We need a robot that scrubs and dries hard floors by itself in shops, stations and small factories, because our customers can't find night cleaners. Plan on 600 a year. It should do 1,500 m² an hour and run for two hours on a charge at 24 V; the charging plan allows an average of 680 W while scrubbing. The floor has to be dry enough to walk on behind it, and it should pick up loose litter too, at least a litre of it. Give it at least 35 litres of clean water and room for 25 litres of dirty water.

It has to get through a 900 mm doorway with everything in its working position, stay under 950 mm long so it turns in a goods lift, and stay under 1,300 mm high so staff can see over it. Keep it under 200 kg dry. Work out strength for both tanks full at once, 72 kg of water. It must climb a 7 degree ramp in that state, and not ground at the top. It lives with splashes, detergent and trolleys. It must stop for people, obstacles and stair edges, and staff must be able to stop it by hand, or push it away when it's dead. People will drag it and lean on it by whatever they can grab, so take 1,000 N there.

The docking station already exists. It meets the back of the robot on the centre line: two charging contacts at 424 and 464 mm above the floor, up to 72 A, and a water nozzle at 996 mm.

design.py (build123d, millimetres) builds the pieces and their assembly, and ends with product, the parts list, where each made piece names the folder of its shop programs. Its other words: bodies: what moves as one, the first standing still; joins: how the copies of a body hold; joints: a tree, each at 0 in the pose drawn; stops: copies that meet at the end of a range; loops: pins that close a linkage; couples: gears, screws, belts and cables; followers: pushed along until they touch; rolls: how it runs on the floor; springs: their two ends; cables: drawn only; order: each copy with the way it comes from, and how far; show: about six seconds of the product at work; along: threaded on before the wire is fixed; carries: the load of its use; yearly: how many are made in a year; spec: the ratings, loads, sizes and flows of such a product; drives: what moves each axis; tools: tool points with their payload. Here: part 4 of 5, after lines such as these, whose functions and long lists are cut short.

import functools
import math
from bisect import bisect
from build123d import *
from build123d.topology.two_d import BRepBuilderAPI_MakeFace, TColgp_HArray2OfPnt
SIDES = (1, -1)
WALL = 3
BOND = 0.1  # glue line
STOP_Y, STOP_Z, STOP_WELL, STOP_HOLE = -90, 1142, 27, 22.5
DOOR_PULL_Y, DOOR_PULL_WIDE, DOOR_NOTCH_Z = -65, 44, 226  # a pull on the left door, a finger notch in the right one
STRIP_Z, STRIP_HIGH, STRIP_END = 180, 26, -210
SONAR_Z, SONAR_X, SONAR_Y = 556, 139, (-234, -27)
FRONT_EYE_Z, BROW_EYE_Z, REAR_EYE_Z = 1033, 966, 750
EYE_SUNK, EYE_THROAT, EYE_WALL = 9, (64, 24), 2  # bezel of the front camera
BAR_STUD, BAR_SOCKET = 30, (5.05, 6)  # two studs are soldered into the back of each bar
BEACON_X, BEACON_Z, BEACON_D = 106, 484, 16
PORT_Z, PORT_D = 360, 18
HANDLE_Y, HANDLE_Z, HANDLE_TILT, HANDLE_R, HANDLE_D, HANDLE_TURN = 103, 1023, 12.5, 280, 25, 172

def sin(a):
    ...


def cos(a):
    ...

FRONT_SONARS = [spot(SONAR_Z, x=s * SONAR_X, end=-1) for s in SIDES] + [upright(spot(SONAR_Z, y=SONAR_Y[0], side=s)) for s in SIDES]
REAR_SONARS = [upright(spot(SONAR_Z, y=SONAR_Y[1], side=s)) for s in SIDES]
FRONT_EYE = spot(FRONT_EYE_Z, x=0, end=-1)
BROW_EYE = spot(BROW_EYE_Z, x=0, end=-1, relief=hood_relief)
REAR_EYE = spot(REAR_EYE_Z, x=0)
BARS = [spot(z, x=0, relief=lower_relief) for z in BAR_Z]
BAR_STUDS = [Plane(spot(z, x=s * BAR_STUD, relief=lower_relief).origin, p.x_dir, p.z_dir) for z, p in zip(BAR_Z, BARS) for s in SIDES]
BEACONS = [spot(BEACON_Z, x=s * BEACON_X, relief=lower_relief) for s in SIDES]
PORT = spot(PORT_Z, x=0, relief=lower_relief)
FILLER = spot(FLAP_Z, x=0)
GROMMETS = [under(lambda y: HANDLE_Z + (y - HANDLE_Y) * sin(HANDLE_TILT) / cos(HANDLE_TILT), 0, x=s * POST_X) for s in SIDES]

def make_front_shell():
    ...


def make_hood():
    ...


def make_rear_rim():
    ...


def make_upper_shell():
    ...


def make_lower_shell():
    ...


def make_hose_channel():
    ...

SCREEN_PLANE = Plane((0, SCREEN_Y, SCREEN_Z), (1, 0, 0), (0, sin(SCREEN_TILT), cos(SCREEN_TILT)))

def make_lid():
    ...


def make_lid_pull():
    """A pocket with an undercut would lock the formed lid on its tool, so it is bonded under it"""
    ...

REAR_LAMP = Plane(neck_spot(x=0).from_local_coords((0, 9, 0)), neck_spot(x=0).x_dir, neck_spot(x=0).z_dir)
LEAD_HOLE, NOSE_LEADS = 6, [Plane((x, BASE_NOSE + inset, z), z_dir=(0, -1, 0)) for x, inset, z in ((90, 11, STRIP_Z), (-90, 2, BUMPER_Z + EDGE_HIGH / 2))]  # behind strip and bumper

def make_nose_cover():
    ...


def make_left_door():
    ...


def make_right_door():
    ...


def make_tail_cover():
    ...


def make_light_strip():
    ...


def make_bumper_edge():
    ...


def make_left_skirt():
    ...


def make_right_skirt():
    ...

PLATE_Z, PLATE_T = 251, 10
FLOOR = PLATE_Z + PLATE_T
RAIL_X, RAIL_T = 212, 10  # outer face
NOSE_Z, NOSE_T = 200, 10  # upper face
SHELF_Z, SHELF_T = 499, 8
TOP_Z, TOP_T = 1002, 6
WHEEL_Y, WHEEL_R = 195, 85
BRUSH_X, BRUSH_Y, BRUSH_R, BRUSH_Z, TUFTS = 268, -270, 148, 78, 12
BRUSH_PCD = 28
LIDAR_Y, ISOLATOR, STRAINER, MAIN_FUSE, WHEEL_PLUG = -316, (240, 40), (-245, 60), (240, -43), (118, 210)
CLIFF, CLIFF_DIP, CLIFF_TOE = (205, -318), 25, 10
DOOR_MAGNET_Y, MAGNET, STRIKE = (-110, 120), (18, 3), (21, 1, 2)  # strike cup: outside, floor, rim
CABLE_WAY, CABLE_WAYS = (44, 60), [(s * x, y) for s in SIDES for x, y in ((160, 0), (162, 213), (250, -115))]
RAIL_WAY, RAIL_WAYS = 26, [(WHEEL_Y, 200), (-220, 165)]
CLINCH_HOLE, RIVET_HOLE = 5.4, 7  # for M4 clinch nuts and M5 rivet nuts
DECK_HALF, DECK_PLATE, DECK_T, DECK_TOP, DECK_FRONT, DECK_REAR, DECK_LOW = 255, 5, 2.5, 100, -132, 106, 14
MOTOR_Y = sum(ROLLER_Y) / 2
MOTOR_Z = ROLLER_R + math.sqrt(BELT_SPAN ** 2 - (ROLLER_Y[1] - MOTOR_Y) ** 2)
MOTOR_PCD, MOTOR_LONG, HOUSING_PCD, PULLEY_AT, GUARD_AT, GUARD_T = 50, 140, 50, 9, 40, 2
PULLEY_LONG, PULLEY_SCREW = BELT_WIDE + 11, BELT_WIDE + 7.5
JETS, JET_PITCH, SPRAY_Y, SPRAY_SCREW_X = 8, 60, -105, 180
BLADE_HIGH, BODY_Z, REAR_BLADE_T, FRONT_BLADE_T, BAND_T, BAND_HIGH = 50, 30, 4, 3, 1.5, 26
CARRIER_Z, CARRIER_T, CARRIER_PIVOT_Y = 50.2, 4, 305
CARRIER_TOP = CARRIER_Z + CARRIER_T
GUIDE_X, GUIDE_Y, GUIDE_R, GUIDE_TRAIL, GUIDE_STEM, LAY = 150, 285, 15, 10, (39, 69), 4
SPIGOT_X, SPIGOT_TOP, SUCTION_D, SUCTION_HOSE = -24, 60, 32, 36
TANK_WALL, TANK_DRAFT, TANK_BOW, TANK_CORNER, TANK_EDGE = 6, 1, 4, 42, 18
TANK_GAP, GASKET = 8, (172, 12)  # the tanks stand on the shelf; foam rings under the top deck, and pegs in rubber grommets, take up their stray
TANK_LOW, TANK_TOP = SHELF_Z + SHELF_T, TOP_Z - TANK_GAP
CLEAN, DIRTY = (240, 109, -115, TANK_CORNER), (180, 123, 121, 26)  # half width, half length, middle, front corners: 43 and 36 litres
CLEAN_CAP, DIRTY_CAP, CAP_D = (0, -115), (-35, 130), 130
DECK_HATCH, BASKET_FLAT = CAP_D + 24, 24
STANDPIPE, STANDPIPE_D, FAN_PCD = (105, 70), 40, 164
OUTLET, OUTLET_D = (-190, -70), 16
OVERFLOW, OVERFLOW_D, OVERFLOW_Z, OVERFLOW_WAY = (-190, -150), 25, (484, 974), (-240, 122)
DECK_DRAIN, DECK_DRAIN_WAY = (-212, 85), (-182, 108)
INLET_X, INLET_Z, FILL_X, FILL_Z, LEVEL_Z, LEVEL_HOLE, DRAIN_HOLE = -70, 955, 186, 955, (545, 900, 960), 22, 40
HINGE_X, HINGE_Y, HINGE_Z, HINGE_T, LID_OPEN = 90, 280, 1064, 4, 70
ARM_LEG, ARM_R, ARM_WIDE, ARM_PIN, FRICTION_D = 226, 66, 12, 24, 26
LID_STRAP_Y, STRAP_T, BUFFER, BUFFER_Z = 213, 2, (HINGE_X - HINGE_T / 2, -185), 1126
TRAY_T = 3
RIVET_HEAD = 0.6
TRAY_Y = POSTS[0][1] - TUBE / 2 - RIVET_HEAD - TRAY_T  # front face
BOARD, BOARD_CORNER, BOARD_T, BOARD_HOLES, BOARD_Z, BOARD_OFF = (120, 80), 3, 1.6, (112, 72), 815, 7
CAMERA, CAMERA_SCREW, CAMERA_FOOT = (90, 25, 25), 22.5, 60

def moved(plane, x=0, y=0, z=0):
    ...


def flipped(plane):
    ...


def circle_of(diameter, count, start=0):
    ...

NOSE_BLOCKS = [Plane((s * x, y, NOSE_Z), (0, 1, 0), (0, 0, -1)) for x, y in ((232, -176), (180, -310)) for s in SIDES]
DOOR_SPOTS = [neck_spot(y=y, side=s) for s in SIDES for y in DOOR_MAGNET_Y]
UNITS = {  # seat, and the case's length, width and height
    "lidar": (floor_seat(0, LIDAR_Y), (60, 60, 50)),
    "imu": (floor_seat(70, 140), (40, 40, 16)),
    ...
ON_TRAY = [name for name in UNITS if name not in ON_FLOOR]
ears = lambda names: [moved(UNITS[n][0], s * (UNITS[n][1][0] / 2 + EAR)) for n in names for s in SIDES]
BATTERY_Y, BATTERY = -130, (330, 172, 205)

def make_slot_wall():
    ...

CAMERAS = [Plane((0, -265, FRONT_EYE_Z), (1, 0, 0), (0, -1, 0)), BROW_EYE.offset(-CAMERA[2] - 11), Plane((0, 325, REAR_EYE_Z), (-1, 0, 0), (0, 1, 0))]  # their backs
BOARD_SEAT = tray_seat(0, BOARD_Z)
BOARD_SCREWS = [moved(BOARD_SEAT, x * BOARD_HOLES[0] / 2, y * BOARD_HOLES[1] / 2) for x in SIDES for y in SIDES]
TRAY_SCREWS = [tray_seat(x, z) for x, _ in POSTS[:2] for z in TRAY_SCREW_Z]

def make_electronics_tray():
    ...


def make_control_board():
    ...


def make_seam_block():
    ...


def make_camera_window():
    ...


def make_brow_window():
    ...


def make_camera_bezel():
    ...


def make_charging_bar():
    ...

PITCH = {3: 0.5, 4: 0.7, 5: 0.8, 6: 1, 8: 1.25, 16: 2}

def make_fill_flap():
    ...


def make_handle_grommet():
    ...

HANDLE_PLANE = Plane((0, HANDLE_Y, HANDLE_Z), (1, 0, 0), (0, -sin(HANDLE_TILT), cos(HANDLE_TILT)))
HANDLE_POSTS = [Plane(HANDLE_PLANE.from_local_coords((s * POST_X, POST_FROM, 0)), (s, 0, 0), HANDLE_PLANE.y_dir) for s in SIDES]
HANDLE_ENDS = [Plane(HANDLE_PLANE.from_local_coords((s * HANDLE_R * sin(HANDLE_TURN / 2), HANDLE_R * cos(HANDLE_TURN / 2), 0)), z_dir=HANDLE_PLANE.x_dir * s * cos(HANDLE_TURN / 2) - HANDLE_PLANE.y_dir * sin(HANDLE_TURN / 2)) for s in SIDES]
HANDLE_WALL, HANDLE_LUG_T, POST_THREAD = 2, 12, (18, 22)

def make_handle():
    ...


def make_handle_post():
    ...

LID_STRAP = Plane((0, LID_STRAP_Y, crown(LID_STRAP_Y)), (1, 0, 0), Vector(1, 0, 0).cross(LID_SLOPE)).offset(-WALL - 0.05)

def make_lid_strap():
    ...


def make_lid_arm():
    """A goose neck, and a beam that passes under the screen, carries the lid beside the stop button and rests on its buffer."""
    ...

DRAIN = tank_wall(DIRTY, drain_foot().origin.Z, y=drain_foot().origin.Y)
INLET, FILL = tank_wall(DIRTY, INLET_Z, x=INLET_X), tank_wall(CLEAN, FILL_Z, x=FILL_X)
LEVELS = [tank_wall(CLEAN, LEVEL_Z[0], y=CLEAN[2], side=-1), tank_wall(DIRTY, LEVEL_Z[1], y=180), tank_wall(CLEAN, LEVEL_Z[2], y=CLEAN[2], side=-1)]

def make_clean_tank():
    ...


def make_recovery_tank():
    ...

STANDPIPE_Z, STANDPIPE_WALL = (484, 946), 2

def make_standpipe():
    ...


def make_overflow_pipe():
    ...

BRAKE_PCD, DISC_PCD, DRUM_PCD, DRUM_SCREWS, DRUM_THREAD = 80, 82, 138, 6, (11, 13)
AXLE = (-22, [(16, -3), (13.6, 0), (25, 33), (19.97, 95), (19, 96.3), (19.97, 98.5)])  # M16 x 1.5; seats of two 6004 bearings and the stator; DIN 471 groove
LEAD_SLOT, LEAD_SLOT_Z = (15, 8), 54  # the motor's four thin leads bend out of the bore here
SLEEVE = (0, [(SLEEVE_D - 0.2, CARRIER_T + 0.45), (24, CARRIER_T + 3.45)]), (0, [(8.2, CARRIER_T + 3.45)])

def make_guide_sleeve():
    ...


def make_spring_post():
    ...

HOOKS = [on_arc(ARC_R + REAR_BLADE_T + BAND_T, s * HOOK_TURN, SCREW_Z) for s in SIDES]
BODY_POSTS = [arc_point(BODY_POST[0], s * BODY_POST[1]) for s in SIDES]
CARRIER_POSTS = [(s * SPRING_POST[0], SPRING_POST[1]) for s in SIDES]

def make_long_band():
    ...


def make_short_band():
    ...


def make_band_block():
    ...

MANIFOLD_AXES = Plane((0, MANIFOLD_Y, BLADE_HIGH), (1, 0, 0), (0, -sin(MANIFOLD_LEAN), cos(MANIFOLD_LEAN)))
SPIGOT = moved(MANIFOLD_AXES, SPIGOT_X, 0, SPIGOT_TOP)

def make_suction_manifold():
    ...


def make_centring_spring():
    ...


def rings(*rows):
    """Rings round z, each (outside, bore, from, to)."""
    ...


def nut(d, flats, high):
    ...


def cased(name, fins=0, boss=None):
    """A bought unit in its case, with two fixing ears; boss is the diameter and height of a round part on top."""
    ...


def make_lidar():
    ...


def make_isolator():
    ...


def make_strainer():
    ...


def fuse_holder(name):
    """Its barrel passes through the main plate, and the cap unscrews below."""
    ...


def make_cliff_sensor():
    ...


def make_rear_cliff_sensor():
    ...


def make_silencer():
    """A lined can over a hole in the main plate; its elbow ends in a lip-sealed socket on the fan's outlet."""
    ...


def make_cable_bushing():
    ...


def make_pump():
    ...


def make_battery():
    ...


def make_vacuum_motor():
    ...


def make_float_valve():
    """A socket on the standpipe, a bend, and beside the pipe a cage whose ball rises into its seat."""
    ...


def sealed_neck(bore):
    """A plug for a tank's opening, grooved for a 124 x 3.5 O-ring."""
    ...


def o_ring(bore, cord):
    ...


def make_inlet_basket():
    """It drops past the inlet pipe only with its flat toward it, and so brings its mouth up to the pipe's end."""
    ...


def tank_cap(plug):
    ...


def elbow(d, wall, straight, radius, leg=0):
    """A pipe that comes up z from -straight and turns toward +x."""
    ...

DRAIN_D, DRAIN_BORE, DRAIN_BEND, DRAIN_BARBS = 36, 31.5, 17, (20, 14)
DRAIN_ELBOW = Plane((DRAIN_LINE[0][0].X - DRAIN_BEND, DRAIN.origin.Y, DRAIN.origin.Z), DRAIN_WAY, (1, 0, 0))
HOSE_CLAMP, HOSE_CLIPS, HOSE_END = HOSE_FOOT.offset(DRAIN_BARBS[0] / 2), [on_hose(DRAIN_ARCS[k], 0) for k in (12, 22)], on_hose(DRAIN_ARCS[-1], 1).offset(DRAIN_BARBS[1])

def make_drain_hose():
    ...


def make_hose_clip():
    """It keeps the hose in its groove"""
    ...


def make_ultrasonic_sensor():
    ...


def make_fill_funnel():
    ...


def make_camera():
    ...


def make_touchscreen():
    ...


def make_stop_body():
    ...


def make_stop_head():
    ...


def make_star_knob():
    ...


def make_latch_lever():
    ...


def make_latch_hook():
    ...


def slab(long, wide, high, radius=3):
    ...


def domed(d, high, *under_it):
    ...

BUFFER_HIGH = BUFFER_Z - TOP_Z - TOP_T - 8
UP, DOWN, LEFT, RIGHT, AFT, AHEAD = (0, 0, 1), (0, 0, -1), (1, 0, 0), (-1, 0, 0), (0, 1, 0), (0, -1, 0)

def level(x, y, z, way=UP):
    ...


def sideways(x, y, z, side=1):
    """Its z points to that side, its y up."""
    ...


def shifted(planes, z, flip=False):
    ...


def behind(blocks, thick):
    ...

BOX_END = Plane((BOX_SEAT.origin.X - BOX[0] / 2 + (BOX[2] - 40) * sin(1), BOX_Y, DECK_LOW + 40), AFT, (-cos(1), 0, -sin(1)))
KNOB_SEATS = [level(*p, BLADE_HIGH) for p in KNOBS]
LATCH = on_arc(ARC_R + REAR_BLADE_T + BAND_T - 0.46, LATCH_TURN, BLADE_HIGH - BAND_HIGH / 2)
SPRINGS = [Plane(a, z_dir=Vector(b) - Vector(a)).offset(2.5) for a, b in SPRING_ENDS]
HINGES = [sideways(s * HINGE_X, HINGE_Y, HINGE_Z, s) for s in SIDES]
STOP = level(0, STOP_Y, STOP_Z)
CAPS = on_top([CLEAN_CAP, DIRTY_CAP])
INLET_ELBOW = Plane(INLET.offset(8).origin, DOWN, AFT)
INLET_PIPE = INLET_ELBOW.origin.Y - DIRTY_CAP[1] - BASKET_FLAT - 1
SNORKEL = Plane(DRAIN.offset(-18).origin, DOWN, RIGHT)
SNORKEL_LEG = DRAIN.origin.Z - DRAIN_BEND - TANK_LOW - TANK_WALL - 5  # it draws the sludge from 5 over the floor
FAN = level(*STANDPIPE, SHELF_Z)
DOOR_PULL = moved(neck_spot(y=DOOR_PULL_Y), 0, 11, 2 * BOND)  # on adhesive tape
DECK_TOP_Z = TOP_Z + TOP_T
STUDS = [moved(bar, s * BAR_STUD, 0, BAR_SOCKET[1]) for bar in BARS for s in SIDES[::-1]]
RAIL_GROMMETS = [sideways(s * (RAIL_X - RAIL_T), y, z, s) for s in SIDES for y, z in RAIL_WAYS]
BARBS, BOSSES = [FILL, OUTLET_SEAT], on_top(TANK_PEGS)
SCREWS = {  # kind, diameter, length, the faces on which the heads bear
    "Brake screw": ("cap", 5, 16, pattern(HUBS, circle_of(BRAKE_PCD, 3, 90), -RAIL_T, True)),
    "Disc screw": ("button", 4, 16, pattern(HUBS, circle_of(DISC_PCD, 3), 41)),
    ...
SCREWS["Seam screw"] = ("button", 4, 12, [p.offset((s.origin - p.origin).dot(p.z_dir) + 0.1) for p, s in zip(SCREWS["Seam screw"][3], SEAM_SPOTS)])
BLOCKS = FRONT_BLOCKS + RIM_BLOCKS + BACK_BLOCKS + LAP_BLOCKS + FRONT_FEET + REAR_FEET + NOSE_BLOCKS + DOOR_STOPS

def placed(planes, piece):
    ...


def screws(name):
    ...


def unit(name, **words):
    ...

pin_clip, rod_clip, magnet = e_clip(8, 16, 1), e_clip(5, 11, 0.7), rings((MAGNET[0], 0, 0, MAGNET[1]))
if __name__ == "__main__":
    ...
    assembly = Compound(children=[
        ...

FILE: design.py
        make_long_band(),  # Long band-1
        make_short_band(),  # Short band-1
        *placed(HOOKS, make_band_block()),  # Band block
        LATCH.location * make_latch_lever(),  # Latch lever-1
        LATCH.location * make_latch_hook(),  # Latch hook-1
        MANIFOLD_AXES.location * make_suction_manifold(),  # Suction manifold-1
        SPIGOT.location * rings((SUCTION_HOSE + 4, SUCTION_D - 1.2, -21, 2)),  # Hose cuff-1
        *placed(KNOB_SEATS, make_guide_sleeve()),  # Guide sleeve
        *placed(shifted(KNOB_SEATS, SLEEVE[0][1][-1][1]), make_star_knob()),  # Star knob
        *placed([level(*p, CARRIER_TOP) for p in CARRIER_POSTS] + [level(*p, BLADE_HIGH) for p in BODY_POSTS], make_spring_post()),  # Spring post
        *placed(SPRINGS, make_centring_spring()),  # Centring spring
        Pos(0, BATTERY_Y, FLOOR) * make_battery(),  # Battery-1
        UNITS["lidar"][0].location * make_lidar(),  # Lidar-1
        unit("imu"),  # Inertial unit-1
        UNITS["pump"][0].location * make_pump(),  # Water pump-1
        UNITS["strainer"][0].location * make_strainer(),  # Strainer-1
        unit("valve", boss=(30, 32)),  # Water valve-1
        UNITS["isolator"][0].location * make_isolator(),  # Isolator-1
        unit("speaker", boss=(56, 6)),  # Speaker-1
        unit("traction", fins=10),  # Traction driver-1
        unit("cleaning", fins=10),  # Cleaning driver-1
        unit("computer", fins=12),  # Computer-1
        *placed([UNITS[name][0] for name in ("main contactor", "second contactor")], cased("main contactor", boss=(36, 20))),  # Contactor
        UNITS["fuse"][0].location * fuse_holder("fuse"),  # Main fuse-1
        UNITS["control fuse"][0].location * fuse_holder("control fuse"),  # Control fuse-1
        UNITS["charger fuse"][0].location * fuse_holder("charger fuse"),  # Charger fuse-1
        *placed([UNITS[name][0] for name in ("bar diode", "socket diode")], cased("bar diode", fins=4)),  # Charge diode
        *placed([UNITS[name][0] for name in ("left plug", "right plug")], cased("left plug")),  # Wheel plug
        *placed([level(*p, PLATE_Z) for p in CABLE_WAYS], make_cable_bushing()),  # Cable bushing
        *placed(RAIL_GROMMETS, rings((29, 20, -1.5, 0), (RAIL_WAY, 20, 0, RAIL_T), (29, 20, RAIL_T, RAIL_T + 1.5))),  # Rail grommet
        unit("converter", fins=5),  # Converter-1
        unit("safety"),  # Safety relay-1
        *placed([UNITS[name][0] for name in ("left cliff", "right cliff")], make_cliff_sensor()),  # Cliff sensor
        make_electronics_tray(),  # Electronics tray-1
        *placed(shifted(ears(ON_TRAY), -TRAY_T, True), rings((CLINCH_HOLE, 4, -0.9, 0), (7.9, 4, 0, 2))),  # Clinch nut
        *placed(shifted(TRAY_SCREWS, -TRAY_T - RIVET_HEAD), rings((7.9, 5.6, 0, RIVET_HEAD), (RIVET_HOLE, 5.6, -6.4, 0), (RIVET_HOLE, 5, -11.9, -6.4))),  # Rivet nut
        *placed(shifted(BOARD_SCREWS, -TRAY_T), rings((4.2, 3, 0, TRAY_T + BOARD_OFF))),  # Standoff
        BOARD_SEAT.offset(BOARD_OFF).location * make_control_board(),  # Control board-1
        *placed(CAMERAS, make_camera()),  # Camera
        FAN.location * make_vacuum_motor(),  # Vacuum motor-1
        UNITS["silencer"][0].location * make_silencer(),  # Silencer-1
        FAN.location * rings((STANDPIPE_D + 4, STANDPIPE_D - 0.8, -15, SHELF_T - 1)),  # Fan sleeve-1
        make_clean_tank(),  # Clean tank-1
        make_recovery_tank(),  # Recovery tank-1
        Pos(*STANDPIPE, STANDPIPE_Z[0]) * make_standpipe(),  # Standpipe-1
        Pos(*OVERFLOW, OVERFLOW_Z[0]) * make_overflow_pipe(),  # Overflow pipe-1
        Pos(*STANDPIPE, STANDPIPE_Z[1]) * make_float_valve(),  # Float valve-1
        Pos(*STANDPIPE, STANDPIPE_Z[1] - 8) * o_ring(STANDPIPE_D - 1, 3),  # Float seal-1
        CAPS[1].location * make_inlet_basket(),  # Inlet basket-1
        CAPS[0].location * tank_cap(sealed_neck(CAP_D - 12)),  # Clean tank cap-1
        CAPS[1].offset(2).location * tank_cap(rings((CAP_D - 12, CAP_D - 18, -12, 0))),  # Recovery tank cap-1
        *placed(shifted(CAPS, -3.5), o_ring(CAP_D - 6, 3.5)),  # Cap seal
        *placed(CAPS, rings((GASKET[0], DECK_HATCH, TANK_GAP - GASKET[1], TANK_GAP))),  # Hatch gasket
        INLET_ELBOW.location * elbow(SUCTION_D, 2, INLET_PIPE, 24, 24),  # Inlet elbow-1
        DRAIN.location * rings((DRAIN_HOLE, 28, -16, -2), (DRAIN_HOLE, 32, -2, 1), (46, 32, 1, 30)),  # Drain socket-1
        SNORKEL.location * elbow(28.08, 2, 12, DRAIN_BEND, SNORKEL_LEG),  # Drain snorkel-1
        DRAIN_ELBOW.location * elbow(32.08, 2, DRAIN_ELBOW.origin.X - DRAIN.origin.X, DRAIN_BEND, DRAIN_BARBS[0]),  # Drain elbow-1
        *placed(BARBS, rings((OUTLET_D, 10, -TANK_WALL, 0.5), (24, 10, 0.5, 5), (13, 10, 5, 24))),  # Hose barb
        *placed(shifted(BOSSES, TANK_GAP + TOP_T), domed(OUTLET_D, 8, (OUTLET_D, 0, -TANK_GAP - TOP_T - TANK_WALL, 0), (24, 0, -TANK_GAP - TOP_T, 2 - TANK_GAP - TOP_T))),  # Tank boss
        *placed(LEVELS, rings((LEVEL_HOLE + 1, 16, -TANK_WALL - 2, 0.5), (28, 16, 0.5, 3))),  # Switch grommet
        *placed(LEVELS, rings((13, 0, -45, -10), (16, 0, -10, 3), (26, 0, 3, 12))),  # Level switch
        *placed([level(s * BUFFER[0], BUFFER[1], DECK_TOP_Z + BUFFER_HIGH) for s in SIDES], domed(16, 8, (10, 0, -BUFFER_HIGH, 0), (6, 0, -BUFFER_HIGH - TOP_T, -BUFFER_HIGH))),  # Lid buffer
        make_lid(),  # Lid-1
        make_lid_pull(),  # Lid pull-1
        LID_STRAP.location * make_lid_strap(),  # Lid strap-1
        *placed([sideways(s * (HINGE_X - HINGE_T / 2) - HINGE_T / 2, HINGE_Y, HINGE_Z) for s in SIDES], make_lid_arm()),  # Lid arm
        *placed([sideways(s * (HINGE_X - HINGE_T), HINGE_Y + ARM_PIN * cos(ARM_LEG), HINGE_Z + ARM_PIN * sin(ARM_LEG), s) for s in SIDES], rings((5, 0, 0, 10))),  # Lid stop pin
        *placed(HINGES, rings((FRICTION_D, 6.4, 0, 1))),  # Friction washer
        *placed(shifted(HINGES, 1 + HINGE_T) + shifted(HINGES, 1.7 + HINGE_T), rings((12.5, 6.2, 0, 0.7))),  # Disc spring
        *placed(shifted(HINGES, 2.4 + HINGE_T), nut(6, 10, 7)),  # Hinge nut
        SCREEN_PLANE.offset(BOND).location * make_touchscreen(),  # Touchscreen-1
        STOP.offset(BOND).location * make_stop_body(),  # Stop button-1
        STOP.offset(BOND).location * make_stop_head(),  # Stop head-1
        STOP.location * rings((29, 22, -WALL - 6, -WALL)),  # Stop nut-1
        make_front_shell(),  # Front shell-1
        make_hood(),  # Hood-1
        make_rear_rim(),  # Rear rim-1
        make_upper_shell(),  # Upper shell-1
        make_lower_shell(),  # Lower shell-1
        make_hose_channel(),  # Hose channel-1
        *placed(BLOCKS, make_seam_block()),  # Seam block
        *placed(FRONT_SONARS + REAR_SONARS, make_ultrasonic_sensor()),  # Ultrasonic sensor
        FRONT_EYE.location * make_camera_bezel(),  # Camera bezel-1
        *placed([FRONT_EYE.offset(-EYE_SUNK), REAR_EYE], make_camera_window()),  # Camera window
        BROW_EYE.location * make_brow_window(),  # Brow window-1
        *placed(BARS, make_charging_bar()),  # Charging bar
        *placed(shifted(BAR_STUDS, -WALL - 1.12), rings((10, 5.3, 0, 1))),  # Bar washer
        *placed(STUDS, rings((5, 0, -25, 0))),  # Bar stud
        *placed(shifted(BAR_STUDS, -WALL - 1.12, True) + shifted(BAR_STUDS, -WALL - 5.82, True), nut(5, 8, 4.7)),  # Bar nut
        *placed(BEACONS, domed(22, 4, (BEACON_D - BOND, 0, -18, 0))),  # Dock sensor
        PORT.location * rings((22, 12, 1.2, 4), (PORT_D - BOND, 12, -10, 1.2), (PORT_D - BOND, 0, -22, -10)),  # Charger socket-1
        FILLER.location * make_fill_flap(),  # Fill flap-1
        FILLER.location * make_fill_funnel(),  # Fill funnel-1
        *placed(GROMMETS, make_handle_grommet()),  # Handle grommet
        HANDLE_PLANE.location * make_handle(),  # Handle-1
        *placed(HANDLE_POSTS, make_handle_post()),  # Handle post
        *placed(HANDLE_ENDS, domed(HANDLE_D, 9, (HANDLE_D - 2 * HANDLE_WALL - 0.7, 17, -12, 0))),  # Handle cap
        make_drain_hose(),  # Drain hose-1
        HOSE_CLAMP.location * rings((DRAIN_D + 1, DRAIN_D - 0.4, -3.5, 3.5)),  # Hose clamp-1

        *placed(HOSE_CLIPS, make_hose_clip()),  # Hose clip
        HOSE_END.location * domed(38, 12, (DRAIN_BORE + 0.6, 26, -DRAIN_BARBS[1], 0)),  # Drain cap-1
        make_slot_wall(),  # Slot wall-1
        make_nose_cover(),  # Nose cover-1
        *placed(behind(NOSE_BLOCKS, NOSE_T), rings((9, 4.3, 0, 0.8))),  # Nose washer
        make_light_strip(),  # Light strip-1
        make_bumper_edge(),  # Bumper edge-1
        make_tail_cover(),  # Tail cover-1
        REAR_LAMP.location * slab(100, 14, 13, 5),  # Rear lamp-1
        moved(REAR_LAMP, 0, -9.05, 2).location * make_rear_cliff_sensor(),  # Rear cliff sensor-1
        make_left_door(),  # Left door-1
        make_right_door(),  # Right door-1
        make_left_skirt(),  # Left skirt-1
        make_right_skirt(),  # Right skirt-1
        DOOR_PULL.location * slab(DOOR_PULL_WIDE, 9, 7),  # Door pull-1
        *placed(shifted(DOOR_SPOTS, -WALL - STRIKE[1]) + [flipped(BOX_END.offset(STRIKE[1]))], rings((STRIKE[0], 0, 0, STRIKE[1]), (STRIKE[0], MAGNET[0] + 0.2, -STRIKE[2], 0))),  # Strike plate
        *placed(shifted(DOOR_SPOTS, -WALL - STRIKE[1] - MAGNET[1]) + [BOX_END.offset(STRIKE[1])], magnet),  # Magnet
        *screws("Brake screw"),  # Brake screw
        *screws("Disc screw"),  # Disc screw
        *screws("Wheel cover screw"),  # Wheel cover screw
        *screws("Wheel cap screw"),  # Wheel cap screw
        *screws("Castor screw"),  # Castor screw
        *screws("Brush motor screw"),  # Brush motor screw
        *screws("Brush set screw"),  # Brush set screw
        *screws("Roller motor screw"),  # Roller motor screw
        *screws("Housing screw"),  # Housing screw
        *screws("Roller pulley screw"),  # Roller pulley screw
        *screws("Motor pulley screw"),  # Motor pulley screw
        *screws("Guard screw"),  # Guard screw
        *screws("Stub screw"),  # Stub screw
        *screws("Idler screw"),  # Idler screw
        *screws("Spray bar screw"),  # Spray bar screw
        *screws("Strap screw"),  # Strap screw
        *screws("Band screw"),  # Band screw
        *screws("Manifold screw"),  # Manifold screw
        *screws("Battery screw"),  # Battery screw
        *screws("Floor screw"),  # Floor screw
        *screws("Unit screw"),  # Unit screw
        *screws("Fan screw"),  # Fan screw
        *screws("Deck screw"),  # Deck screw
        *screws("Tray screw"),  # Tray screw
        *screws("Board screw"),  # Board screw
        *screws("Camera screw"),  # Camera screw
        *screws("Hinge screw"),  # Hinge screw
        *screws("Handle screw"),  # Handle screw
        *screws("Seam screw"),  # Seam screw
        *screws("Foot screw"),  # Foot screw
        *screws("Nose screw"),  # Nose screw
        *screws("Neck screw"),  # Neck screw
        *screws("Slot wall screw"),  # Slot wall screw
    ])


# ---- Wiring and hoses
# Supply rails
#   B+ 24 V, 125 A: battery plug > main fuse > isolator > input of the first contactor (16 mm2). B- runs from the plug to both drivers, and on to the controls.
#   M+ 24 V, 115 A with every load at its peak: two contactors in series > cleaning driver > traction driver (16 mm2). The safety relay feeds and watches each contactor.
#   Charge 29 V: upper bar (72 A) > its diode > B+, and charger socket (30 A) > its diode > 40 A fuse > B+; lower bar and socket return to B-.
#     The diodes keep bars and socket dead from the battery and from each other, and need no supply, so a flat battery charges. They tell the control board which is live.
#   Control 24 V, 6 A: B+ > 10 A fuse > converter's input, control board, safety relay. 12 V, 10 A: converter > computer, screen, lidar. 5 V, 1 A: control board > sensors.
# Loads
#   Wheel motors with encoders (30 A peak each): traction driver, one hybrid cable to each wheel's plug, and from there three phases and a sensor lead through the axle.
#   Brakes (0.9 A to lift, 0.3 A to hold): their leads, and those of their levers' switches, pass the traction driver's terminals to the safety relay, which feeds the brakes from the control rail.
#   Roller motors (15 A), side brush motors (3 A), actuators with potentiometer and end switches (1.5 A), vacuum motor (12 A): cleaning driver, one cable each.
#   Pump and valve (1.3 A), lights (0.5 A): switched outputs of the control board.
#   Ultrasonic, dock and rear cliff sensors (one bus), three level switches: inputs of the control board. The full switch ends the station's filling.
#   Lidar (Ethernet), cameras, screen (USB), speaker: computer. CAN joins computer, control board, inertial unit and both drivers.
#   Stop button, bumper edge, front cliff sensors and the brake levers' switches: safety relay. It opens both contactors and the brakes' circuit, and takes the traction driver's torque off;
#     the control board sees that and shuts the valve. After a bumper or cliff stop it allows only a creep astern, which the traction driver watches. Each brake lifts by hand too.
# Everyday scrubbing at 250 N draws 680 W of the battery's 1920 Wh: vacuum 250, rollers 255, traction 60, side brushes 30, brakes 15, water 15, controls 55.
# The harness is tied to posts and plates, hoses are clamped on their barbs, and ring terminals lie between the bars' nuts; ties, those clamps and terminals are left out
def cable(d, colour, through):
    """through: the body, the point and the heading of each station."""
    return {"d": d, "finish": f"{colour} rubber", "through": [[on, [round(c, 1) for c in p], [round(c, 3) for c in Vector(way).normalized()]] for on, p, way in through]}


def lead(d, colour, *stations):
    """A cable through corners that it rounds at three diameters and a little; a station on a moving body names it last."""
    points, bodies = [Vector(s[:3]) for s in stations], [s[3] if len(s) > 3 else "frame" for s in stations]
    ways = [(q - p).normalized() for p, q in zip(points, points[1:])]
    through = [(bodies[0], points[0], ways[0])]
    for p, on, a, b in zip(points[1:], bodies[1:], ways, ways[1:]):
        back = 3.15 * d * math.tan(math.radians(a.get_angle(b) / 2))
        through += [(on, p - a * back, a), (on, p + b * back, b)]
    through.append((bodies[-1], points[-1], ways[-1]))
    return cable(d, colour, [t for t, last in zip(through, [None] + through) if not last or (t[1] - last[1]).length > 1])


def on_side(s, *stations):
    return [(s * x, *rest) for x, *rest in stations]


def back_of(plane, deep):
    return tuple(plane.offset(-deep).origin)


def over_hinge(s, off):
    """From the top deck to the lid: along the hinge's axis, where it only twists, and then round like the lid's arms."""
    about = lambda r, turn: (HINGE_Y + r * cos(turn), HINGE_Z + r * sin(turn), "lid")
    return on_side(s, (70, 215, 1022), (70, HINGE_Y + off, 1026), (70, HINGE_Y + off, HINGE_Z), (-50, HINGE_Y + off, HINGE_Z, "lid"), (-50, *about(54, ARM_LEG)), (-50, *about(68, 170)))


BAY, UNDER_DRIVERS = TRAY_Y - 14.5, 525  # the plane in which cables leave the tray's units; the drivers' lower faces
BOARD_FACE = TRAY_Y - BOARD_OFF - BOARD_T
FRONT_PLUGS, REAR_PLUGS = [back_of(p, 20) for p in FRONT_SONARS], [back_of(p, 20) for p in REAR_SONARS]
CABLES = [
    lead(8, "red", (187, -120, 281), (213, -120, 281), (226, -65, 281)),
    lead(8, "red", (228, -21, 281), (228, 12, 281)),
    lead(8, "red", (254, 28, 293), (254, 28, 322), (284, -85, 322), (280, -215, 322), (185, -322, 365), (110, -322, 420), (12, -300, 500), (12, -300, 600), (24, BAY, 640), (24, BAY, 666)),
    lead(8, "red", (55, BAY, 713), (85, BAY, 713)),
    lead(8, "red", (95, BAY, 666), (95, BAY, 615)),
    lead(8, "black", (187, -140, 285), (213, -140, 285), (213, -276, 300), (60, -276, 300), (60, -276, UNDER_DRIVERS)),
    lead(8, "red", (27, -275, 600), (-27, -275, 600)),
    lead(8, "black", (27, -275, 540), (-27, -275, 540)),
    lead(8, "red", (30, 343, 464), (30, 312, 464), (100, 292, 464), (100, 292, 289)),
    lead(8, "red", (120, 290, 278), (155, 290, 278), (250, 200, 345), (250, 52, 345), (250, 52, 293)),
    lead(8, "black", (30, 344, 424), (30, 312, 424), (130, 305, 400), (187, 240, 385), (187, 170, 305), (183, -20, 305), (176, -110, 293)),
    lead(5, "black", (-9, 336.5, 374.5), (-30, 336.5, 374.5), (-30, 354, 400), (-30, 354, 419)),
    lead(5, "red", (9, 341, 369.5), (30, 337, 369.5), (130, 322, 345), (215, 275, 345), (215, 275, 289)),
    lead(5, "red", (225, 232, 280), (225, 205, 280), (257, 165, 275), (257, 129, 275)),
    lead(5, "red", (257, 101, 275), (257, 68, 275)),
    lead(5, "red", (229, 68, 275), (229, 101, 275)),
    lead(5, "red", (229, 115, 281), (229, 115, 315), (222, 60, 315), (222, -290, 315), (100, -305, 400), (-2, -290, 490), (-2, -290, 610), (-2, BAY, 660), (-2, BAY, 766), (-100, BAY, 766), (-100, BAY, 787)),
    lead(5, "black", (-45, BAY, 615), (-45, BAY, 632), (-10, BAY, 632), (-10, BAY, 758), (-110, BAY, 758), (-110, BAY, 787)),
    lead(4, "grey", (120, 275, 283), (160, 262, 283), (195, 262, 283)),
    lead(4, "grey", (228, 245, 289), (228, 245, 365), (234, 170, 365), (234, -288, 365), (216, BAY - 14, 500), (196, BAY - 18, 640), (178, BAY - 22, 750), (50, BAY - 22, 756), (30, BAY - 12, 762), (30, BOARD_FACE - 5, 778)),
    lead(4, "black", (-150, BAY - 4, 787), (-150, BAY - 4, 768), (-150, -310, 750), (-120, -325, 640), (-26, LIDAR_Y - 8, 590), (-26, LIDAR_Y, 311)),
    lead(5, "yellow", (150, BAY, 787), (150, BAY, 660), (130, BAY - 30, 632), (-70, BAY - 30, 632), (-100, BAY - 8, 634), (-112, BAY - 8, 615)),
    lead(5, "black", (-135, BAY - 4, 787), (-135, BAY - 4, 746)),
    lead(4, "black", (100, BAY, 787), (100, BAY, 745), (47, BAY, 745), (47, BAY, 722)),
    lead(4, "black", (-87, BAY, 815), (-58, BAY, 815)),
    lead(4, "black", (58, BAY, 815), (87, BAY, 815)),
    lead(4, "black", (116, BAY, 787), (116, BAY, 722)),
    lead(4, "violet", (-36, BOARD_FACE - 5, 778), (-36, BAY - 14, 746)),
    lead(4, "violet", (-60, BAY, 642), (-60, BAY, 615)),
    lead(4, "violet", (-27, -280, 570), (27, -280, 570)),
    lead(6, "blue", (-14, LIDAR_Y, 311), (-14, LIDAR_Y - 8, 600), (-50, LIDAR_Y - 12, 660), (-50, TRAY_Y - 45, 660)),
    lead(7, "black", (168, BAY, UNDER_DRIVERS), (168, BAY, 420), (205, BAY + 30, 420), (205, 70, 420), (153, 70, 420)),
    lead(6, "black", (104, BAY, UNDER_DRIVERS), (104, BAY, 345), (178, BAY, 345), (178, -20, 345), (42, -20, 345), (42, 44, 345), (-34, 44, 345), (-34, 40, 490), (0, 40, 490, "deck actuator")),
    lead(6, "black", (92, BAY, UNDER_DRIVERS), (92, BAY, 325), (178, BAY, 325), (178, 271, 325), (42, 271, 325), (42, 271, 490), (0, 271, 490, "squeegee actuator")),
]
for s, start, across_y in ((1, (-45, -58, 152, 138), BAY + 8), (-1, (-165, -150, 44, 78), BAY - 12)):
    wheel_y, brush_y = (across_y, BAY) if s > 0 else (BAY, across_y)
    CABLES += [
        lead(10, "orange", (start[0], wheel_y, UNDER_DRIVERS), (start[0], wheel_y, 450), *on_side(s, (228, wheel_y, 450), (228, WHEEL_PLUG[1], 450), (*WHEEL_PLUG, 450), (*WHEEL_PLUG, FLOOR + 20))),
        *[lead(3, "black", *on_side(s, (WHEEL_PLUG[0] + 12, WHEEL_Y + y, 276 - z), (160 + z, WHEEL_Y + y, 276 - z), (160 + z, WHEEL_Y + y, WHEEL_R + z), (RAIL_X + LEAD_SLOT_Z + 1.6 - z, WHEEL_Y + y, WHEEL_R + z), (RAIL_X + LEAD_SLOT_Z + 1.6 - z, WHEEL_Y + y, WHEEL_R + 36)))
          for y, z in circle_of(4.5, 4, 45)],
        lead(4, "black", (start[1], wheel_y, UNDER_DRIVERS), (start[1], wheel_y, 436), *on_side(s, (228, wheel_y, 436), (228, 208, 436), (170, 208, 436), (170, 208, 200), (194, WHEEL_Y, 200), (224, WHEEL_Y, 200), (224, WHEEL_Y, WHEEL_R + 62))),
        lead(5, "black", (start[2], brush_y, UNDER_DRIVERS), (start[2], brush_y, 405), *on_side(s, (245, brush_y, 405), (245, -115, 405), (245, -115, 182), (BRUSH_X, -200, 160), (BRUSH_X, BRUSH_Y + 18, 160))),
        lead(7, "black", (start[3], brush_y, UNDER_DRIVERS), (start[3], brush_y, 388), *on_side(s, (190, brush_y, 388), (190, -20, 388), (165, 22, 340), (165, 22, 270), (168, 26, MOTOR_Z, "deck carrier"), (168, MOTOR_Y + 29.5, MOTOR_Z, "deck carrier"))),
        lead(4, "grey", *on_side(s, (FRONT_PLUGS[0][0] + 10, *FRONT_PLUGS[0][1:]), (160, -305, SONAR_Z), (232, -270, SONAR_Z), (255, -226, SONAR_Z), FRONT_PLUGS[2])),
        lead(4, "grey", *on_side(s, (*FRONT_PLUGS[2][:2], SONAR_Z + 12), (256, -222, SONAR_Z + 12), (262, -27, SONAR_Z + 12), (*REAR_PLUGS[0][:2], SONAR_Z + 12))),
        lead(4, "grey", *on_side(s, (*REAR_PLUGS[0][:2], SONAR_Z - 10), (262, -27, SONAR_Z - 10), (262, 10, 520), (255, 225, 520), (BEACON_X, 305, 505), (BEACON_X - 2, 315, BEACON_Z), back_of(BEACONS[0], 18))),
        lead(4, "grey", (s * 20, BOARD_FACE - 5, 852), (s * 20, BAY - 6, 872), (s * 70, -306, 850), (s * 70, -312, 600), (s * 125, -305, SONAR_Z), (s * (FRONT_PLUGS[0][0] - 10), *FRONT_PLUGS[0][1:])),
    ]
CABLES += [
    lead(6, "grey", (-42, BOARD_FACE - 5, 852), (-42, BAY, 876), (-203, BAY + 10, 876), (-203, BAY + 10, 470), (-240, -215, 470), (-240, 125, 470), (-130, 125, 400), (-130, 125, FLOOR + 61)),
    lead(4, "grey", (-104, 100, FLOOR + 35), (-80, 100, FLOOR + 35), (-80, 22, FLOOR + 16)),
    lead(4, "grey", (-104, 150, FLOOR + 35), (-85, 150, FLOOR + 35), (-70, 186, FLOOR + 20), (70, 186, FLOOR + 10), (70, 160, FLOOR + 10)),
    lead(4, "grey", (0, BOARD_FACE - 5, 852), (0, BAY, 888), (-160, BAY + 6, 888), (-228, -235, 885), (-236, -232, 620), (-266, -170, 600), (-266, CLEAN[2], LEVEL_Z[0]), back_of(LEVELS[0], -12)),
    lead(4, "grey", (6, BOARD_FACE - 5, 852), (6, BAY, 896), (-160, BAY + 6, 896), (-226, -228, 900), (-250, -160, 935), (-254, CLEAN[2], LEVEL_Z[2] - 12), back_of(LEVELS[2], -12)),
    lead(4, "grey", (42, BOARD_FACE - 5, 852), (42, BAY + 6, 900), (165, BAY + 6, 900), (232, -228, 900), (256, -150, 900), (250, 100, 902), (228, 180, LEVEL_Z[1]), back_of(LEVELS[1], -12)),
    lead(6, "grey", (140, BAY - 6, 787), (140, BAY - 6, 760), (170, BAY - 18, 730), (186, BAY - 12, 640), (186, BAY - 6, 510), (196, BAY - 14, 440), (256, -230, 380), (256, -102, 380), (236, -102, 330), (236, -102, 200), (228, -150, 172), (236, -220, 165), (180, -220, 165), (150, -322, 170), (90, -335, STRIP_Z), back_of(NOSE_LEADS[0], 0)),
    lead(4, "grey", (90, -335, STRIP_Z), (-90, -354, STRIP_Z), (-90, -354, NOSE_LEADS[1].origin.Z), back_of(NOSE_LEADS[1], 0)),
    lead(4, "yellow", (161, BAY - 6, 800), (205, BAY - 6, 800), (205, BAY - 30, 560), (*CLIFF, 420), (*CLIFF, FLOOR + 16)),
    lead(4, "yellow", (196, -310, 272), (140, -279, 272), (-140, -279, 272), (-196, -310, 272)),
    lead(4, "grey", back_of(BEACONS[0], 18), (90, 318, 440), (60, 322, 310), (0, 335, 280), (0, 335, REAR_LAMP.origin.Z), back_of(REAR_LAMP, 0)),
    lead(4, "black", (-177, BAY - 10, 670), (-191, BAY - 10, 670), (-186, BAY - 6, 520), (-193, BAY - 26, 420), (-215, BAY - 20, 350), (-215, BAY, 330), (-215, BAY, FLOOR + 34)),
    lead(4, "black", (-79, -283, 746), (-79, -283, 880), (-79, -280, 960), (-76, -294, 988), (-45, -294, 986)),
    lead(4, "black", (-167, BAY - 6, 746), (-167, BAY - 6, 930), (-90, -280, 985), (-90, -277, FRONT_EYE_Z), (-45, -277, FRONT_EYE_Z)),
    lead(4, "black", (-177, BAY - 4, 730), (-220, BAY, 730), (-250, -225, 735), (-262, -170, 740), (-250, 190, 750), (-150, 305, 750), (-90, 337, REAR_EYE_Z), (-45, 337, REAR_EYE_Z)),
    lead(5, "black", (-68, -283, 746), (-68, -283, 900), (-68, -272, 950), (-105, -274, 1024), (-128, -200, 1024), (-128, 185, 1022), *over_hinge(-1, 3), (60, 125, 1092, "lid"), (60, 125, 1115, "lid")),
    lead(5, "yellow", (120, BAY, 843), (105, BAY - 4, 960), (105, -274, 1024), (108, -150, 1024), (105, 60, 1022), *over_hinge(1, -3), (-30, 150, 1085, "lid"), (0, -40, 1103, "lid"), (0, STOP_Y + 4, 1103, "lid")),
    # Hoses: suction (a stretch hose, which takes up the squeegee's lift), overflow, top deck's drain, clean water from the tank to the spray bar, filling
    cable(SUCTION_HOSE, "black", [("squeegee", back_of(SPIGOT, -2), SPIGOT.z_dir), ("squeegee", (-30, 327, 155), (-0.25, -0.72, 0.65))] + [("frame", (INLET_X, INLET_ELBOW.origin.Y + 24, z), UP) for z in (350, INLET_Z - 48)]),
    lead(29, "grey", (*OVERFLOW, OVERFLOW_Z[0]), (*OVERFLOW, 404), (-272, -20, 380), (*OVERFLOW_WAY, 380), (*OVERFLOW_WAY, 225)),
    lead(14, "grey", (*DECK_DRAIN, DECK_TOP_Z - 28), (*DECK_DRAIN, 400), (*DECK_DRAIN_WAY, 320), (*DECK_DRAIN_WAY, 225)),
    lead(14, "white", (*OUTLET, TANK_LOW - 24), (*OUTLET, 450), (*STRAINER, 340), (*STRAINER, FLOOR + 30)),
    lead(12, "white", (STRAINER[0] + 25, STRAINER[1], 281), (-165, STRAINER[1], 281)),
    lead(12, "white", (-108, 31, 281), (-108, 22, 281)),
    lead(10, "white", (-118, 5, 280), (-153, 5, 280), (-153, 5, 216), (-120, -35, 216), (-120, SPRAY_Y, 216), (-120, SPRAY_Y, DECK_TOP + 22, "deck carrier")),
    lead(14, "white", back_of(FILLER, 28), (0, 257, 981), (165, 257, 962), (228, 180, 958), (228, 78, FILL_Z), (FILL_X, 45, FILL_Z), back_of(FILL, -24)),
]


# ---- The product
def of(name, *numbers):
    return [f"{name}-{n}" for n in numbers or (1,)]


def run(name, first, last):
    return of(name, *range(first, last + 1))


def each(names, *numbers):
    return [copy for name in names.split(", ") for copy in of(name, *numbers)]


def xyz(v):
    return [round(c, 4) + 0.0 for c in v]


def put(copies, way=None, travel=40):
    return [{"put": copies, "from": xyz(way), "travel": travel} if way is not None else {"put": copies}]


def singly(name, planes, first=1, travel=30, way=1):
    """Copies that go in one by one, each along the z of its place."""
    return [step for k, p in enumerate(planes) for step in put(of(name, first + k), p.z_dir * way, travel)]


def led(copies, *moves):
    return [{"put": copies, "path": [xyz(move) for move in moves]}]


def screwed(name, first=1, last=None):
    _, _, length, places = SCREWS[name]
    return singly(name, places[first - 1:last], first, length + 2)


def group(name, steps, way, travel):
    return [{"group": name, "steps": steps}] + put(["@" + name], way, travel)


def joined(how, copies, *to):
    """Each copy to one other piece, or copy by copy to a list of them."""
    return [[a, b, how] for other in to for a, b in zip(copies, [other] * len(copies) if isinstance(other, str) else other)]


def thread(d, start, end, male=False, pitch=None):
    return {"male": male, "d": d, "pitch": pitch or PITCH[d], "from": xyz(start), "to": xyz(end)}


def bought(name, finish, grams, material=None, **words):
    return {"bought": name, "finish": finish, "grams": grams, **({"material": material} if material else {}), **words}


STEEL, STAINLESS, ALUMINIUM = "mild steel S235", "stainless steel 304", "aluminium 6061-T6"
WHITE, GREY, BLACK = "#f4f4f4 plastic", "#8d8f93 plastic", "#1c1c1e plastic"
MADE = {
    ("ABS", WHITE): "Front shell, Upper shell, Lower shell, Seam block",
    ("ABS", GREY): "Hood, Rear rim, Lid, Lid pull, Camera bezel, Nose cover, Left door, Right door, Tail cover, Debris box",
    ("ABS", BLACK): "Suction manifold, Belt guard",
    ("rubber EPDM", "#f0f0f0 rubber"): "Hose channel, Fill flap",
    ("rubber EPDM", "black rubber"): "Handle grommet",
    ("rubber NR", "#e0706c rubber"): "Rear blade, Front blade",
    ("acrylic", "#101012 plastic"): "Camera window, Brow window",
    ("HDPE", "#dfe3e4 plastic"): "Clean tank, Recovery tank, Standpipe, Overflow pipe",
    (STEEL, "#3a3c40 paint"): "Main plate, Side rail, Nose plate, Castor seat, Brush bracket, Cover tab, Front post, Rear post, Post cap, Shelf, Link hanger, Rear camera bracket, Top deck, Front camera bracket, Handle lug, Handle stay, Hinge lug",
    (STEEL, "black paint"): "Slot wall",
    ("structural steel S355", "#a4a6aa paint"): "Handle, Handle post",
    (STEEL, "zinc steel"): "Lid strap, Lid arm",
    ("alloy steel 42CrMo4", "steel"): "Wheel axle",
    (STAINLESS, "stainless steel"): "Actuator lug, Lift link, Link bracket, Deck hood, Left deck plate, Right deck plate, Box rail, Idler plate, Squeegee lug, Squeegee carrier, Front strap, Long band, Short band, Centring spring",
    ("stainless steel 303", "stainless steel"): "Link pin, Rod pin, Roller spindle, Idler stub, Guide sleeve, Spring post",
    (ALUMINIUM, "aluminium"): "Wheel cover, Wheel drum, Wheel cap, Bearing housing, Squeegee body, Band block",
    ("aluminium 5052-H32", "aluminium"): "Electronics tray",
    ("copper", "copper"): "Charging bar",
    ("FR4", "green plastic"): "Control board",
    ("acetal (POM)", BLACK): "Lift sleeve",
    ("spring steel", "zinc steel"): "Deck spring, Squeegee spring",
}
PIECES = {name: {"folder": name.lower().replace(" ", "_"), "material": material, "finish": finish} for (material, finish), names in MADE.items() for name in names.split(", ")}
PIECES["Wheel axle"]["threads"] = [thread(16, (0, 0, AXLE[0]), (0, 0, -3), True, 1.5)]
STANDARDS = {"cap": "ISO4762 M", "button": "ISO7380 M", "set": "ISO4026 M"}
PIECES |= {name: {"bought": f"{STANDARDS[kind]}{d}x{length}"} for name, (kind, d, length, _) in SCREWS.items()}
PIECES |= {name: {"bought": size} for name, size in {
    "Axle nut": "ISO4035 M16x1.5", "Guide nut": "ISO4032 M8", "Glide nut": "ISO4032 M6", "Hinge nut": "ISO7040 M6", "Bar washer": "ISO7089 M5", "Bar nut": "ISO4032 M5",
    "Spray bar nut": "ISO10511 M4", "Nose washer": "ISO7089 M4", "Clinch nut": "CLINCH M4", "Cap seal": "ORING 124x3.5", "Float seal": "ORING 39x3",
    "Link clip": "DIN6799 8", "Rod clip": "DIN6799 5", "Drive pin": "ISO2338 6x36", "Hanger pin": "ISO2338 8x14", "Lid stop pin": "ISO2338 5x10", "Standoff": "STANDOFF M3x10", "Magnet": "MAGNET 18x3",
    "Wheel bearing inner": "BEARING 6004", "Wheel bearing outer": "BEARING 6004"}.items()}
WHEEL_MOTOR = "frameless outer-rotor motor 130 x 46, 24 V 250 W, 18 N m, with Hall sensors"
BRUSH_MOTOR = "sealed planetary gear motor 24 V 30 W, 110 rpm, 1.5 N m"
ROLLER_MOTOR, ROLLER_BEARING = "brushless motor 60 mm, 24 V 240 W, 1800 rpm, 1.27 N m, IP65", "stainless ball bearing 6001-2RS, 12 x 28 x 8, sealed on both sides"
ACTUATOR = "electric linear actuator 24 V, 1500 N, 6 mm/s, stroke 60, with potentiometer, end switches and holding brake"
HATCH = "tank hatch 130: strainer basket and sealed lid"
CASTOR_UNIT, GUIDE_UNIT = "swivel plate castor 100 x 50, polyurethane, 200 kg", "swivel stem castor 30 x 14, M8 x 30, stainless"
FENDER_UNIT = "flat guard roller 35 x 6 on an M6 stud"
BRAKE, ENCODER = "sealed spring-applied brake 24 V 20 W, 30 N m, with latching hand release and a switch on its lever", "magnetic ring encoder 5 V, 4096 counts"
STOP_BUTTON, TOGGLE = "mushroom emergency stop for a 22 mm hole, twist release, 2 NC, IP65", "weld-on toggle latch, stainless"
PIECES |= {
    "Wheel stator": bought(WHEEL_MOTOR, "dark steel", 2350),
    "Wheel rotor": bought(WHEEL_MOTOR, "steel", 720),
    "Brake coil": bought(BRAKE, "zinc steel", 1750, threads=[thread(5, (*p, 0), (*p, 10)) for p in circle_of(BRAKE_PCD, 3, 90)]),
    "Brake disc": bought(BRAKE, "steel", 410, threads=[thread(4, (*p, 30), (*p, 22.3)) for p in circle_of(DISC_PCD, 3)]),
    "Brake lever": bought(BRAKE, "zinc steel", 40),
    "Hub plug": bought("push-in end cap 34", "#8d8f93 plastic", 3, "PP"),
    "Wheel plug": bought("sealed keyed plug and socket, 3 x 30 A and 8 signals, with fixing foot", BLACK, 30),
    "Roller bearing inner": bought(ROLLER_BEARING, "stainless steel", 7, "stainless steel 420"),
    "Roller bearing outer": bought(ROLLER_BEARING, "stainless steel", 15, "stainless steel 420"),
    "Bearing spacer": bought("spacer tube 12 x 16 x 15", "stainless steel", 10, STAINLESS),
    "Wheel key": bought("parallel key DIN6885 A 6 x 6 x 20, steel C45", "bright steel", 5.29, "steel C45"),
    "Wheel circlip": bought("shaft circlip DIN 471 20 x 1.2, groove 19 x 1.3", "blackened steel", 1.3, "spring steel", flexible=True),
    "Axle washer": bought("wedge-lock washer pair M16", "zinc steel", 7, "steel"),
    "Pulley spacer": bought("spacer ring 10 x 16 x 4", "stainless steel", 4, STAINLESS),
    "Disc spring": bought("stainless disc spring 12.5 x 6.2 x 0.7, 600 N", "stainless steel", 0.5, "stainless steel"),  # two nested on each hinge, drawn flat
    "Rivet nut": bought("blind rivet nut M5, reduced head, sheet 0.5-3, steel", "zinc steel", 1.6, threads=[thread(5, (0, 0, -6.4), (0, 0, -11.9))]),  # drawn without its set collar
    "Bar stud": bought("threaded stud M5 x 25, brass", "brass", 3.5, "brass C360", threads=[thread(5, (0, 0, -BAR_SOCKET[1]), (0, 0, -25), True)]),
    "Cable bushing": bought("edge protection strip, 180 long", "black rubber", 5, "rubber EPDM"),
    "Rail grommet": bought("rubber grommet for a 26 mm hole, 10 mm panel", "black rubber", 4, "rubber EPDM"),
    "Encoder ring": bought(ENCODER, BLACK, 25),
    "Encoder head": bought(ENCODER, "green plastic", 4),
    "Wheel seal": bought("radial shaft seal 25 x 35 x 7", "black rubber", 6, "rubber NBR"),
    "Tyre": bought("polyurethane tread band 170 x 70", "#9a9c9f plastic", 490, "TPU"),
    "Castor plate": bought(CASTOR_UNIT, "zinc steel", 520),
    "Castor fork": bought(CASTOR_UNIT, "zinc steel", 480),
    "Castor wheel": bought(CASTOR_UNIT, "#9a9c9f plastic", 620),
    "Guide stem": bought(GUIDE_UNIT, "stainless steel", 26, threads=[thread(8, (0, 0, GUIDE_STEM[1]), (0, 0, GUIDE_STEM[0]), True)]),
    "Guide fork": bought(GUIDE_UNIT, "stainless steel", 24),
    "Guide wheel": bought(GUIDE_UNIT, "grey plastic", 11),
    "Guide weld nut": bought("weld nut DIN 929 M8, stainless", "stainless steel", 6, STAINLESS, threads=[thread(8, (0, 0, 0), (0, 0, 6.5))]),
    "Glide screw": bought("set screw M6 x 20 with acetal tip, stainless", "stainless steel", 3.5, threads=[thread(6, (0, 0, -20), (0, 0, 0), True)]),
    "Fender stud": bought(FENDER_UNIT, "stainless steel", 8, threads=[thread(6, (0, 0, -CARRIER_T), (0, 0, 0), True)]),
    "Fender roller": bought(FENDER_UNIT, "#c9cacc plastic", 7),
    "Hose cuff": bought("hose cuff 32", "black rubber", 12, "rubber EPDM"),
    "Brush motor": bought(BRUSH_MOTOR, "steel", 397, threads=[thread(3, (*p, 0), (*p, -7)) for p in circle_of(BRUSH_PCD, 4, 45)]),
    "Brush shaft": bought(BRUSH_MOTOR, "steel", 11),
    "Side brush": bought("side brush 296, twelve nylon tufts", BLACK, 110, "PA6", threads=[thread(4, (13, 0, 65), (4, 0, 65))]),
    "Roller brush": bought("roller brush 90 x 500, nylon", BLACK, 1150, "PP"),
    "Roller motor": bought(ROLLER_MOTOR, "black paint", 1350, threads=[thread(4, (*p, 0), (*p, -10)) for p in circle_of(MOTOR_PCD, 4, 45)]),
    "Roller motor rotor": bought(ROLLER_MOTOR, "steel", 520),
    "Roller pulley": bought("timing pulley HTD 3M, 60 teeth, 15 wide, bore 10", "aluminium", 130, threads=[thread(4, (13, 0, PULLEY_SCREW), (5, 0, PULLEY_SCREW))]),
    "Motor pulley": bought("timing pulley HTD 3M, 20 teeth, 15 wide, bore 8", "aluminium", 15, threads=[thread(4, (9, 0, PULLEY_SCREW), (4, 0, PULLEY_SCREW))]),
    "Belt": bought("timing belt HTD 330-3M-15", "black rubber", 13, "rubber CR"),
    "Guard post": bought("hexagon spacer M4 x 40, male-female, stainless", "stainless steel", 12, threads=[thread(4, (0, 0, 0), (0, 0, -DECK_PLATE), True), thread(4, (0, 0, GUARD_AT), (0, 0, GUARD_AT - 10))]),
    "Spray bar": bought("spray bar 460, eight jets", BLACK, 85, "PP"),
    "Link bush": bought("flanged polymer bush 10 x 12 x 4", "#d9c98f plastic", 1, "acetal (POM)"),
    "Actuator case": bought(ACTUATOR, "aluminium", 450, "aluminium and zinc"),
    "Actuator motor": bought(ACTUATOR, "black paint", 273, "steel"),
    "Actuator rod": bought(ACTUATOR, "chrome", 277, "stainless steel"),
    "Latch lever": bought(TOGGLE, "stainless steel", 32, STAINLESS),
    "Latch hook": bought(TOGGLE, "stainless steel", 6, STAINLESS),
    "Star knob": bought("star knob 40, stud M8 x 22", BLACK, 32, threads=[thread(8, (0, 0, 0), (0, 0, -22), True)]),
    "Battery": bought("lithium iron phosphate battery 24 V 80 Ah, steel case, with protection board, thermistor and keyed 175 A plug", "dark grey paint", 20500),
    "Lidar": bought("2D lidar 270 degrees, 12 V 4 W, Ethernet", BLACK, 260),
    "Inertial unit": bought("inertial unit 5 V 0.3 W, CAN", BLACK, 45),
    "Water pump": bought("diaphragm pump 24 V 25 W, 2 l/min", BLACK, 650),
    "Strainer": bought("strainer with screw-off bowl, 70 mesh", "grey plastic", 90),
    "Water valve": bought("solenoid valve 24 V 6 W, normally shut", BLACK, 140),
    "Isolator": bought("battery isolator switch 48 V 150 A", "red plastic", 150),
    "Speaker": bought("loudspeaker 8 ohm 5 W", BLACK, 110),
    "Traction driver": bought("dual brushless servo driver 24 V 2 x 30 A, CAN, with safe torque off, speed and direction", "black paint", 560),
    "Cleaning driver": bought("seven-channel motor driver 24 V 60 A, CAN, with two position inputs", "black paint", 560),
    "Computer": bought("fanless navigation computer 12 V 25 W, with modem", "dark grey paint", 1100),
    "Contactor": bought("DC contactor 24 V 150 A, with mirror contact", BLACK, 190),
    "Main fuse": bought("sealed panel fuse holder with 125 A fuse", BLACK, 120),
    "Control fuse": bought("sealed panel fuse holder with 10 A fuse", BLACK, 25),
    "Charger fuse": bought("sealed panel fuse holder with 40 A fuse", BLACK, 25),
    "Charge diode": bought("ideal diode module 32 V 80 A, with input-live signal", "aluminium", 110),
    "Converter": bought("DC converter 24 V to 12 V 10 A", "aluminium", 230),
    "Safety relay": bought("configurable two-channel safety relay 24 V 3 W, with contactor feedback", "yellow plastic", 150),
    "Cliff sensor": bought("time-of-flight cliff sensor 24 V 0.5 W, range 1.5 m, with angled window", BLACK, 20),
    "Rear cliff sensor": bought("time-of-flight cliff sensor 5 V 0.2 W, range 1 m, flat, with angled window", BLACK, 4),
    "Camera": bought("depth camera 90 x 25 x 25, USB 5 V 2 W", BLACK, 75, threads=[thread(3, (s * CAMERA_SCREW, 0, 0), (s * CAMERA_SCREW, 0, 6)) for s in SIDES]),
    "Ultrasonic sensor": bought("ultrasonic sensor 5 V 0.1 W in oval housing", WHITE, 30, "ABS"),
    "Dock sensor": bought("infrared docking receiver 5 V 0.1 W", "#c9cacc plastic", 8, "ABS"),
    "Charger socket": bought("charger socket 24 V 30 A", "#55575a plastic", 25, "ABS"),
    "Touchscreen": bought("touchscreen 10.1 inch, 12 V 6 W", "#2b2d30 plastic", 620, "glass"),
    "Stop button": bought(STOP_BUTTON, "#55575a plastic", 45, threads=[thread(22, (0, 0, 0), (0, 0, -17), True, 1.5)]),
    "Stop head": bought(STOP_BUTTON, "#e8231d plastic", 14),
    "Stop nut": bought("ring nut M22 x 1.5", BLACK, 3, threads=[thread(22, (0, 0, -WALL), (0, 0, -WALL - 6), False, 1.5)]),
    "Light strip": bought("LED strip 24 V 10 W in PVC diffuser", "#ffffff plastic", 70, "PVC"),
    "Rear lamp": bought("LED marker lamp 24 V 1 W", "#d9d9d9 plastic", 20, "PC"),
    "Bumper edge": bought("rubber safety edge 12 x 30, two channels, 24 V", "black rubber", 330, "rubber EPDM"),
    "Left skirt": bought("rubber D profile 12 x 30, self-adhesive", "black rubber", 130, "rubber EPDM"),
    "Right skirt": bought("rubber D profile 12 x 30, self-adhesive", "black rubber", 130, "rubber EPDM"),
    "Strike plate": bought("counter disc with rim, for an 18 mm magnet", "zinc steel", 4, "steel"),
    "Door pull": bought("finger pull 44 x 9", "#55575a plastic", 3, "ABS"),
    "Vacuum motor": bought("two-stage bypass vacuum motor 24 V 250 W, 10 kPa, tangential outlet 38", "zinc steel", 2300),
    "Silencer": bought("exhaust silencer 38, with elbow", BLACK, 190, "PP"),
    "Float valve": bought("float shut-off in cage with demister, for 40 pipe", "white plastic", 70, "PP"),
    "Inlet basket": bought(HATCH, "grey plastic", 150, "PP"),
    "Clean tank cap": bought("push-in tank cap 130, vented", "blue plastic", 130, "PP"),
    "Recovery tank cap": bought(HATCH, BLACK, 130, "PP"),
    "Inlet elbow": bought("weld-in hose elbow 32", BLACK, 28, "HDPE"),
    "Drain elbow": bought("hose elbow 32", "#c9cacc plastic", 26, "PP"),
    "Drain socket": bought("weld-in push-fit socket 32, with O-ring and grab ring", BLACK, 30, "HDPE"),
    "Hose barb": bought("spin-weld hose barb 13", BLACK, 5, "HDPE"),
    "Tank boss": bought("spin-weld peg 16", BLACK, 6, "HDPE"),
    "Peg grommet": bought("rubber grommet 16 for a 26 mm hole, 6 mm panel", "black rubber", 4, "rubber EPDM"),
    "Hatch gasket": bought("closed-cell EPDM foam ring 172 x 154 x 12, self-adhesive", "black rubber", 8, "foam"),
    "Deck rim": bought("rubber strip 16 x 3, self-adhesive", "black rubber", 95, "rubber EPDM"),
    "Deck drain": bought("flush drain with hose barb 13", BLACK, 4, "PVC"),
    "Drain snorkel": bought("push-fit elbow 28", BLACK, 9, "PP"),
    "Level switch": bought("push-in float switch 24 V 0.1 A, stem 16", "white plastic", 22, "PP"),
    "Switch grommet": bought("tank grommet 16, for a 22 mm hole", "black rubber", 4, "rubber EPDM"),
    "Fan sleeve": bought("rubber sleeve for 40 pipe, 22 long", "black rubber", 8, "rubber EPDM"),
    "Hose clamp": bought("stepless hose clamp 36, 7 wide", "stainless steel", 5, STAINLESS, flexible=True),
    "Hose clip": bought("spring clip for 36 hose", "#b4b6b9 plastic", 2, "PA6", flexible=True),
    "Fill funnel": bought("fill inlet 64 x 26, with lip seal and check valve", BLACK, 14, "ABS"),
    "Drain hose": bought("drain hose 31.5 bore", "#b4b6b9 plastic", 260, "rubber EPDM", tube=DRAIN_D),
    "Drain cap": bought("hose plug 32", "#8d8f93 plastic", 14, "PP"),
    "Handle cap": bought("domed tube plug 25", "#e4e4e6 plastic", 4, "ABS"),
    "Lid buffer": bought("adjusting post M6 with rubber tip", "zinc steel", 75, threads=[thread(6, (0, 0, -BUFFER_HIGH), (0, 0, -BUFFER_HIGH - TOP_T), True)]),
    "Friction washer": bought("friction washer 6.4 x 26 x 1", "brown plastic", 1, "phenolic laminate"),
}

PAIR = list(zip((1, 2), SIDES, ("left", "right")))  # number of the copy, side, name
ROLLER_NAMES, LIFT_NAMES = ("front roller", "rear roller"), ("deck", "squeegee")
BODIES, JOINTS, JOINS, LOOPS, COUPLES, DRIVEN = {"frame": ["Main plate-1"]}, [], [], [], [], []


def body(name, copies, on, point, axis, joint=None, kind="hinge", **words):
    BODIES[name] = copies
    JOINTS.append({"name": joint or name, "type": kind, "on": on, "moves": name, "at": xyz(point), "axis": xyz(axis), **words})


def drive(joint, by, rated, peak, speed, **words):
    DRIVEN.append({"joint": joint, "by": by, "rated": rated, "peak": peak, "speed": speed, **words})
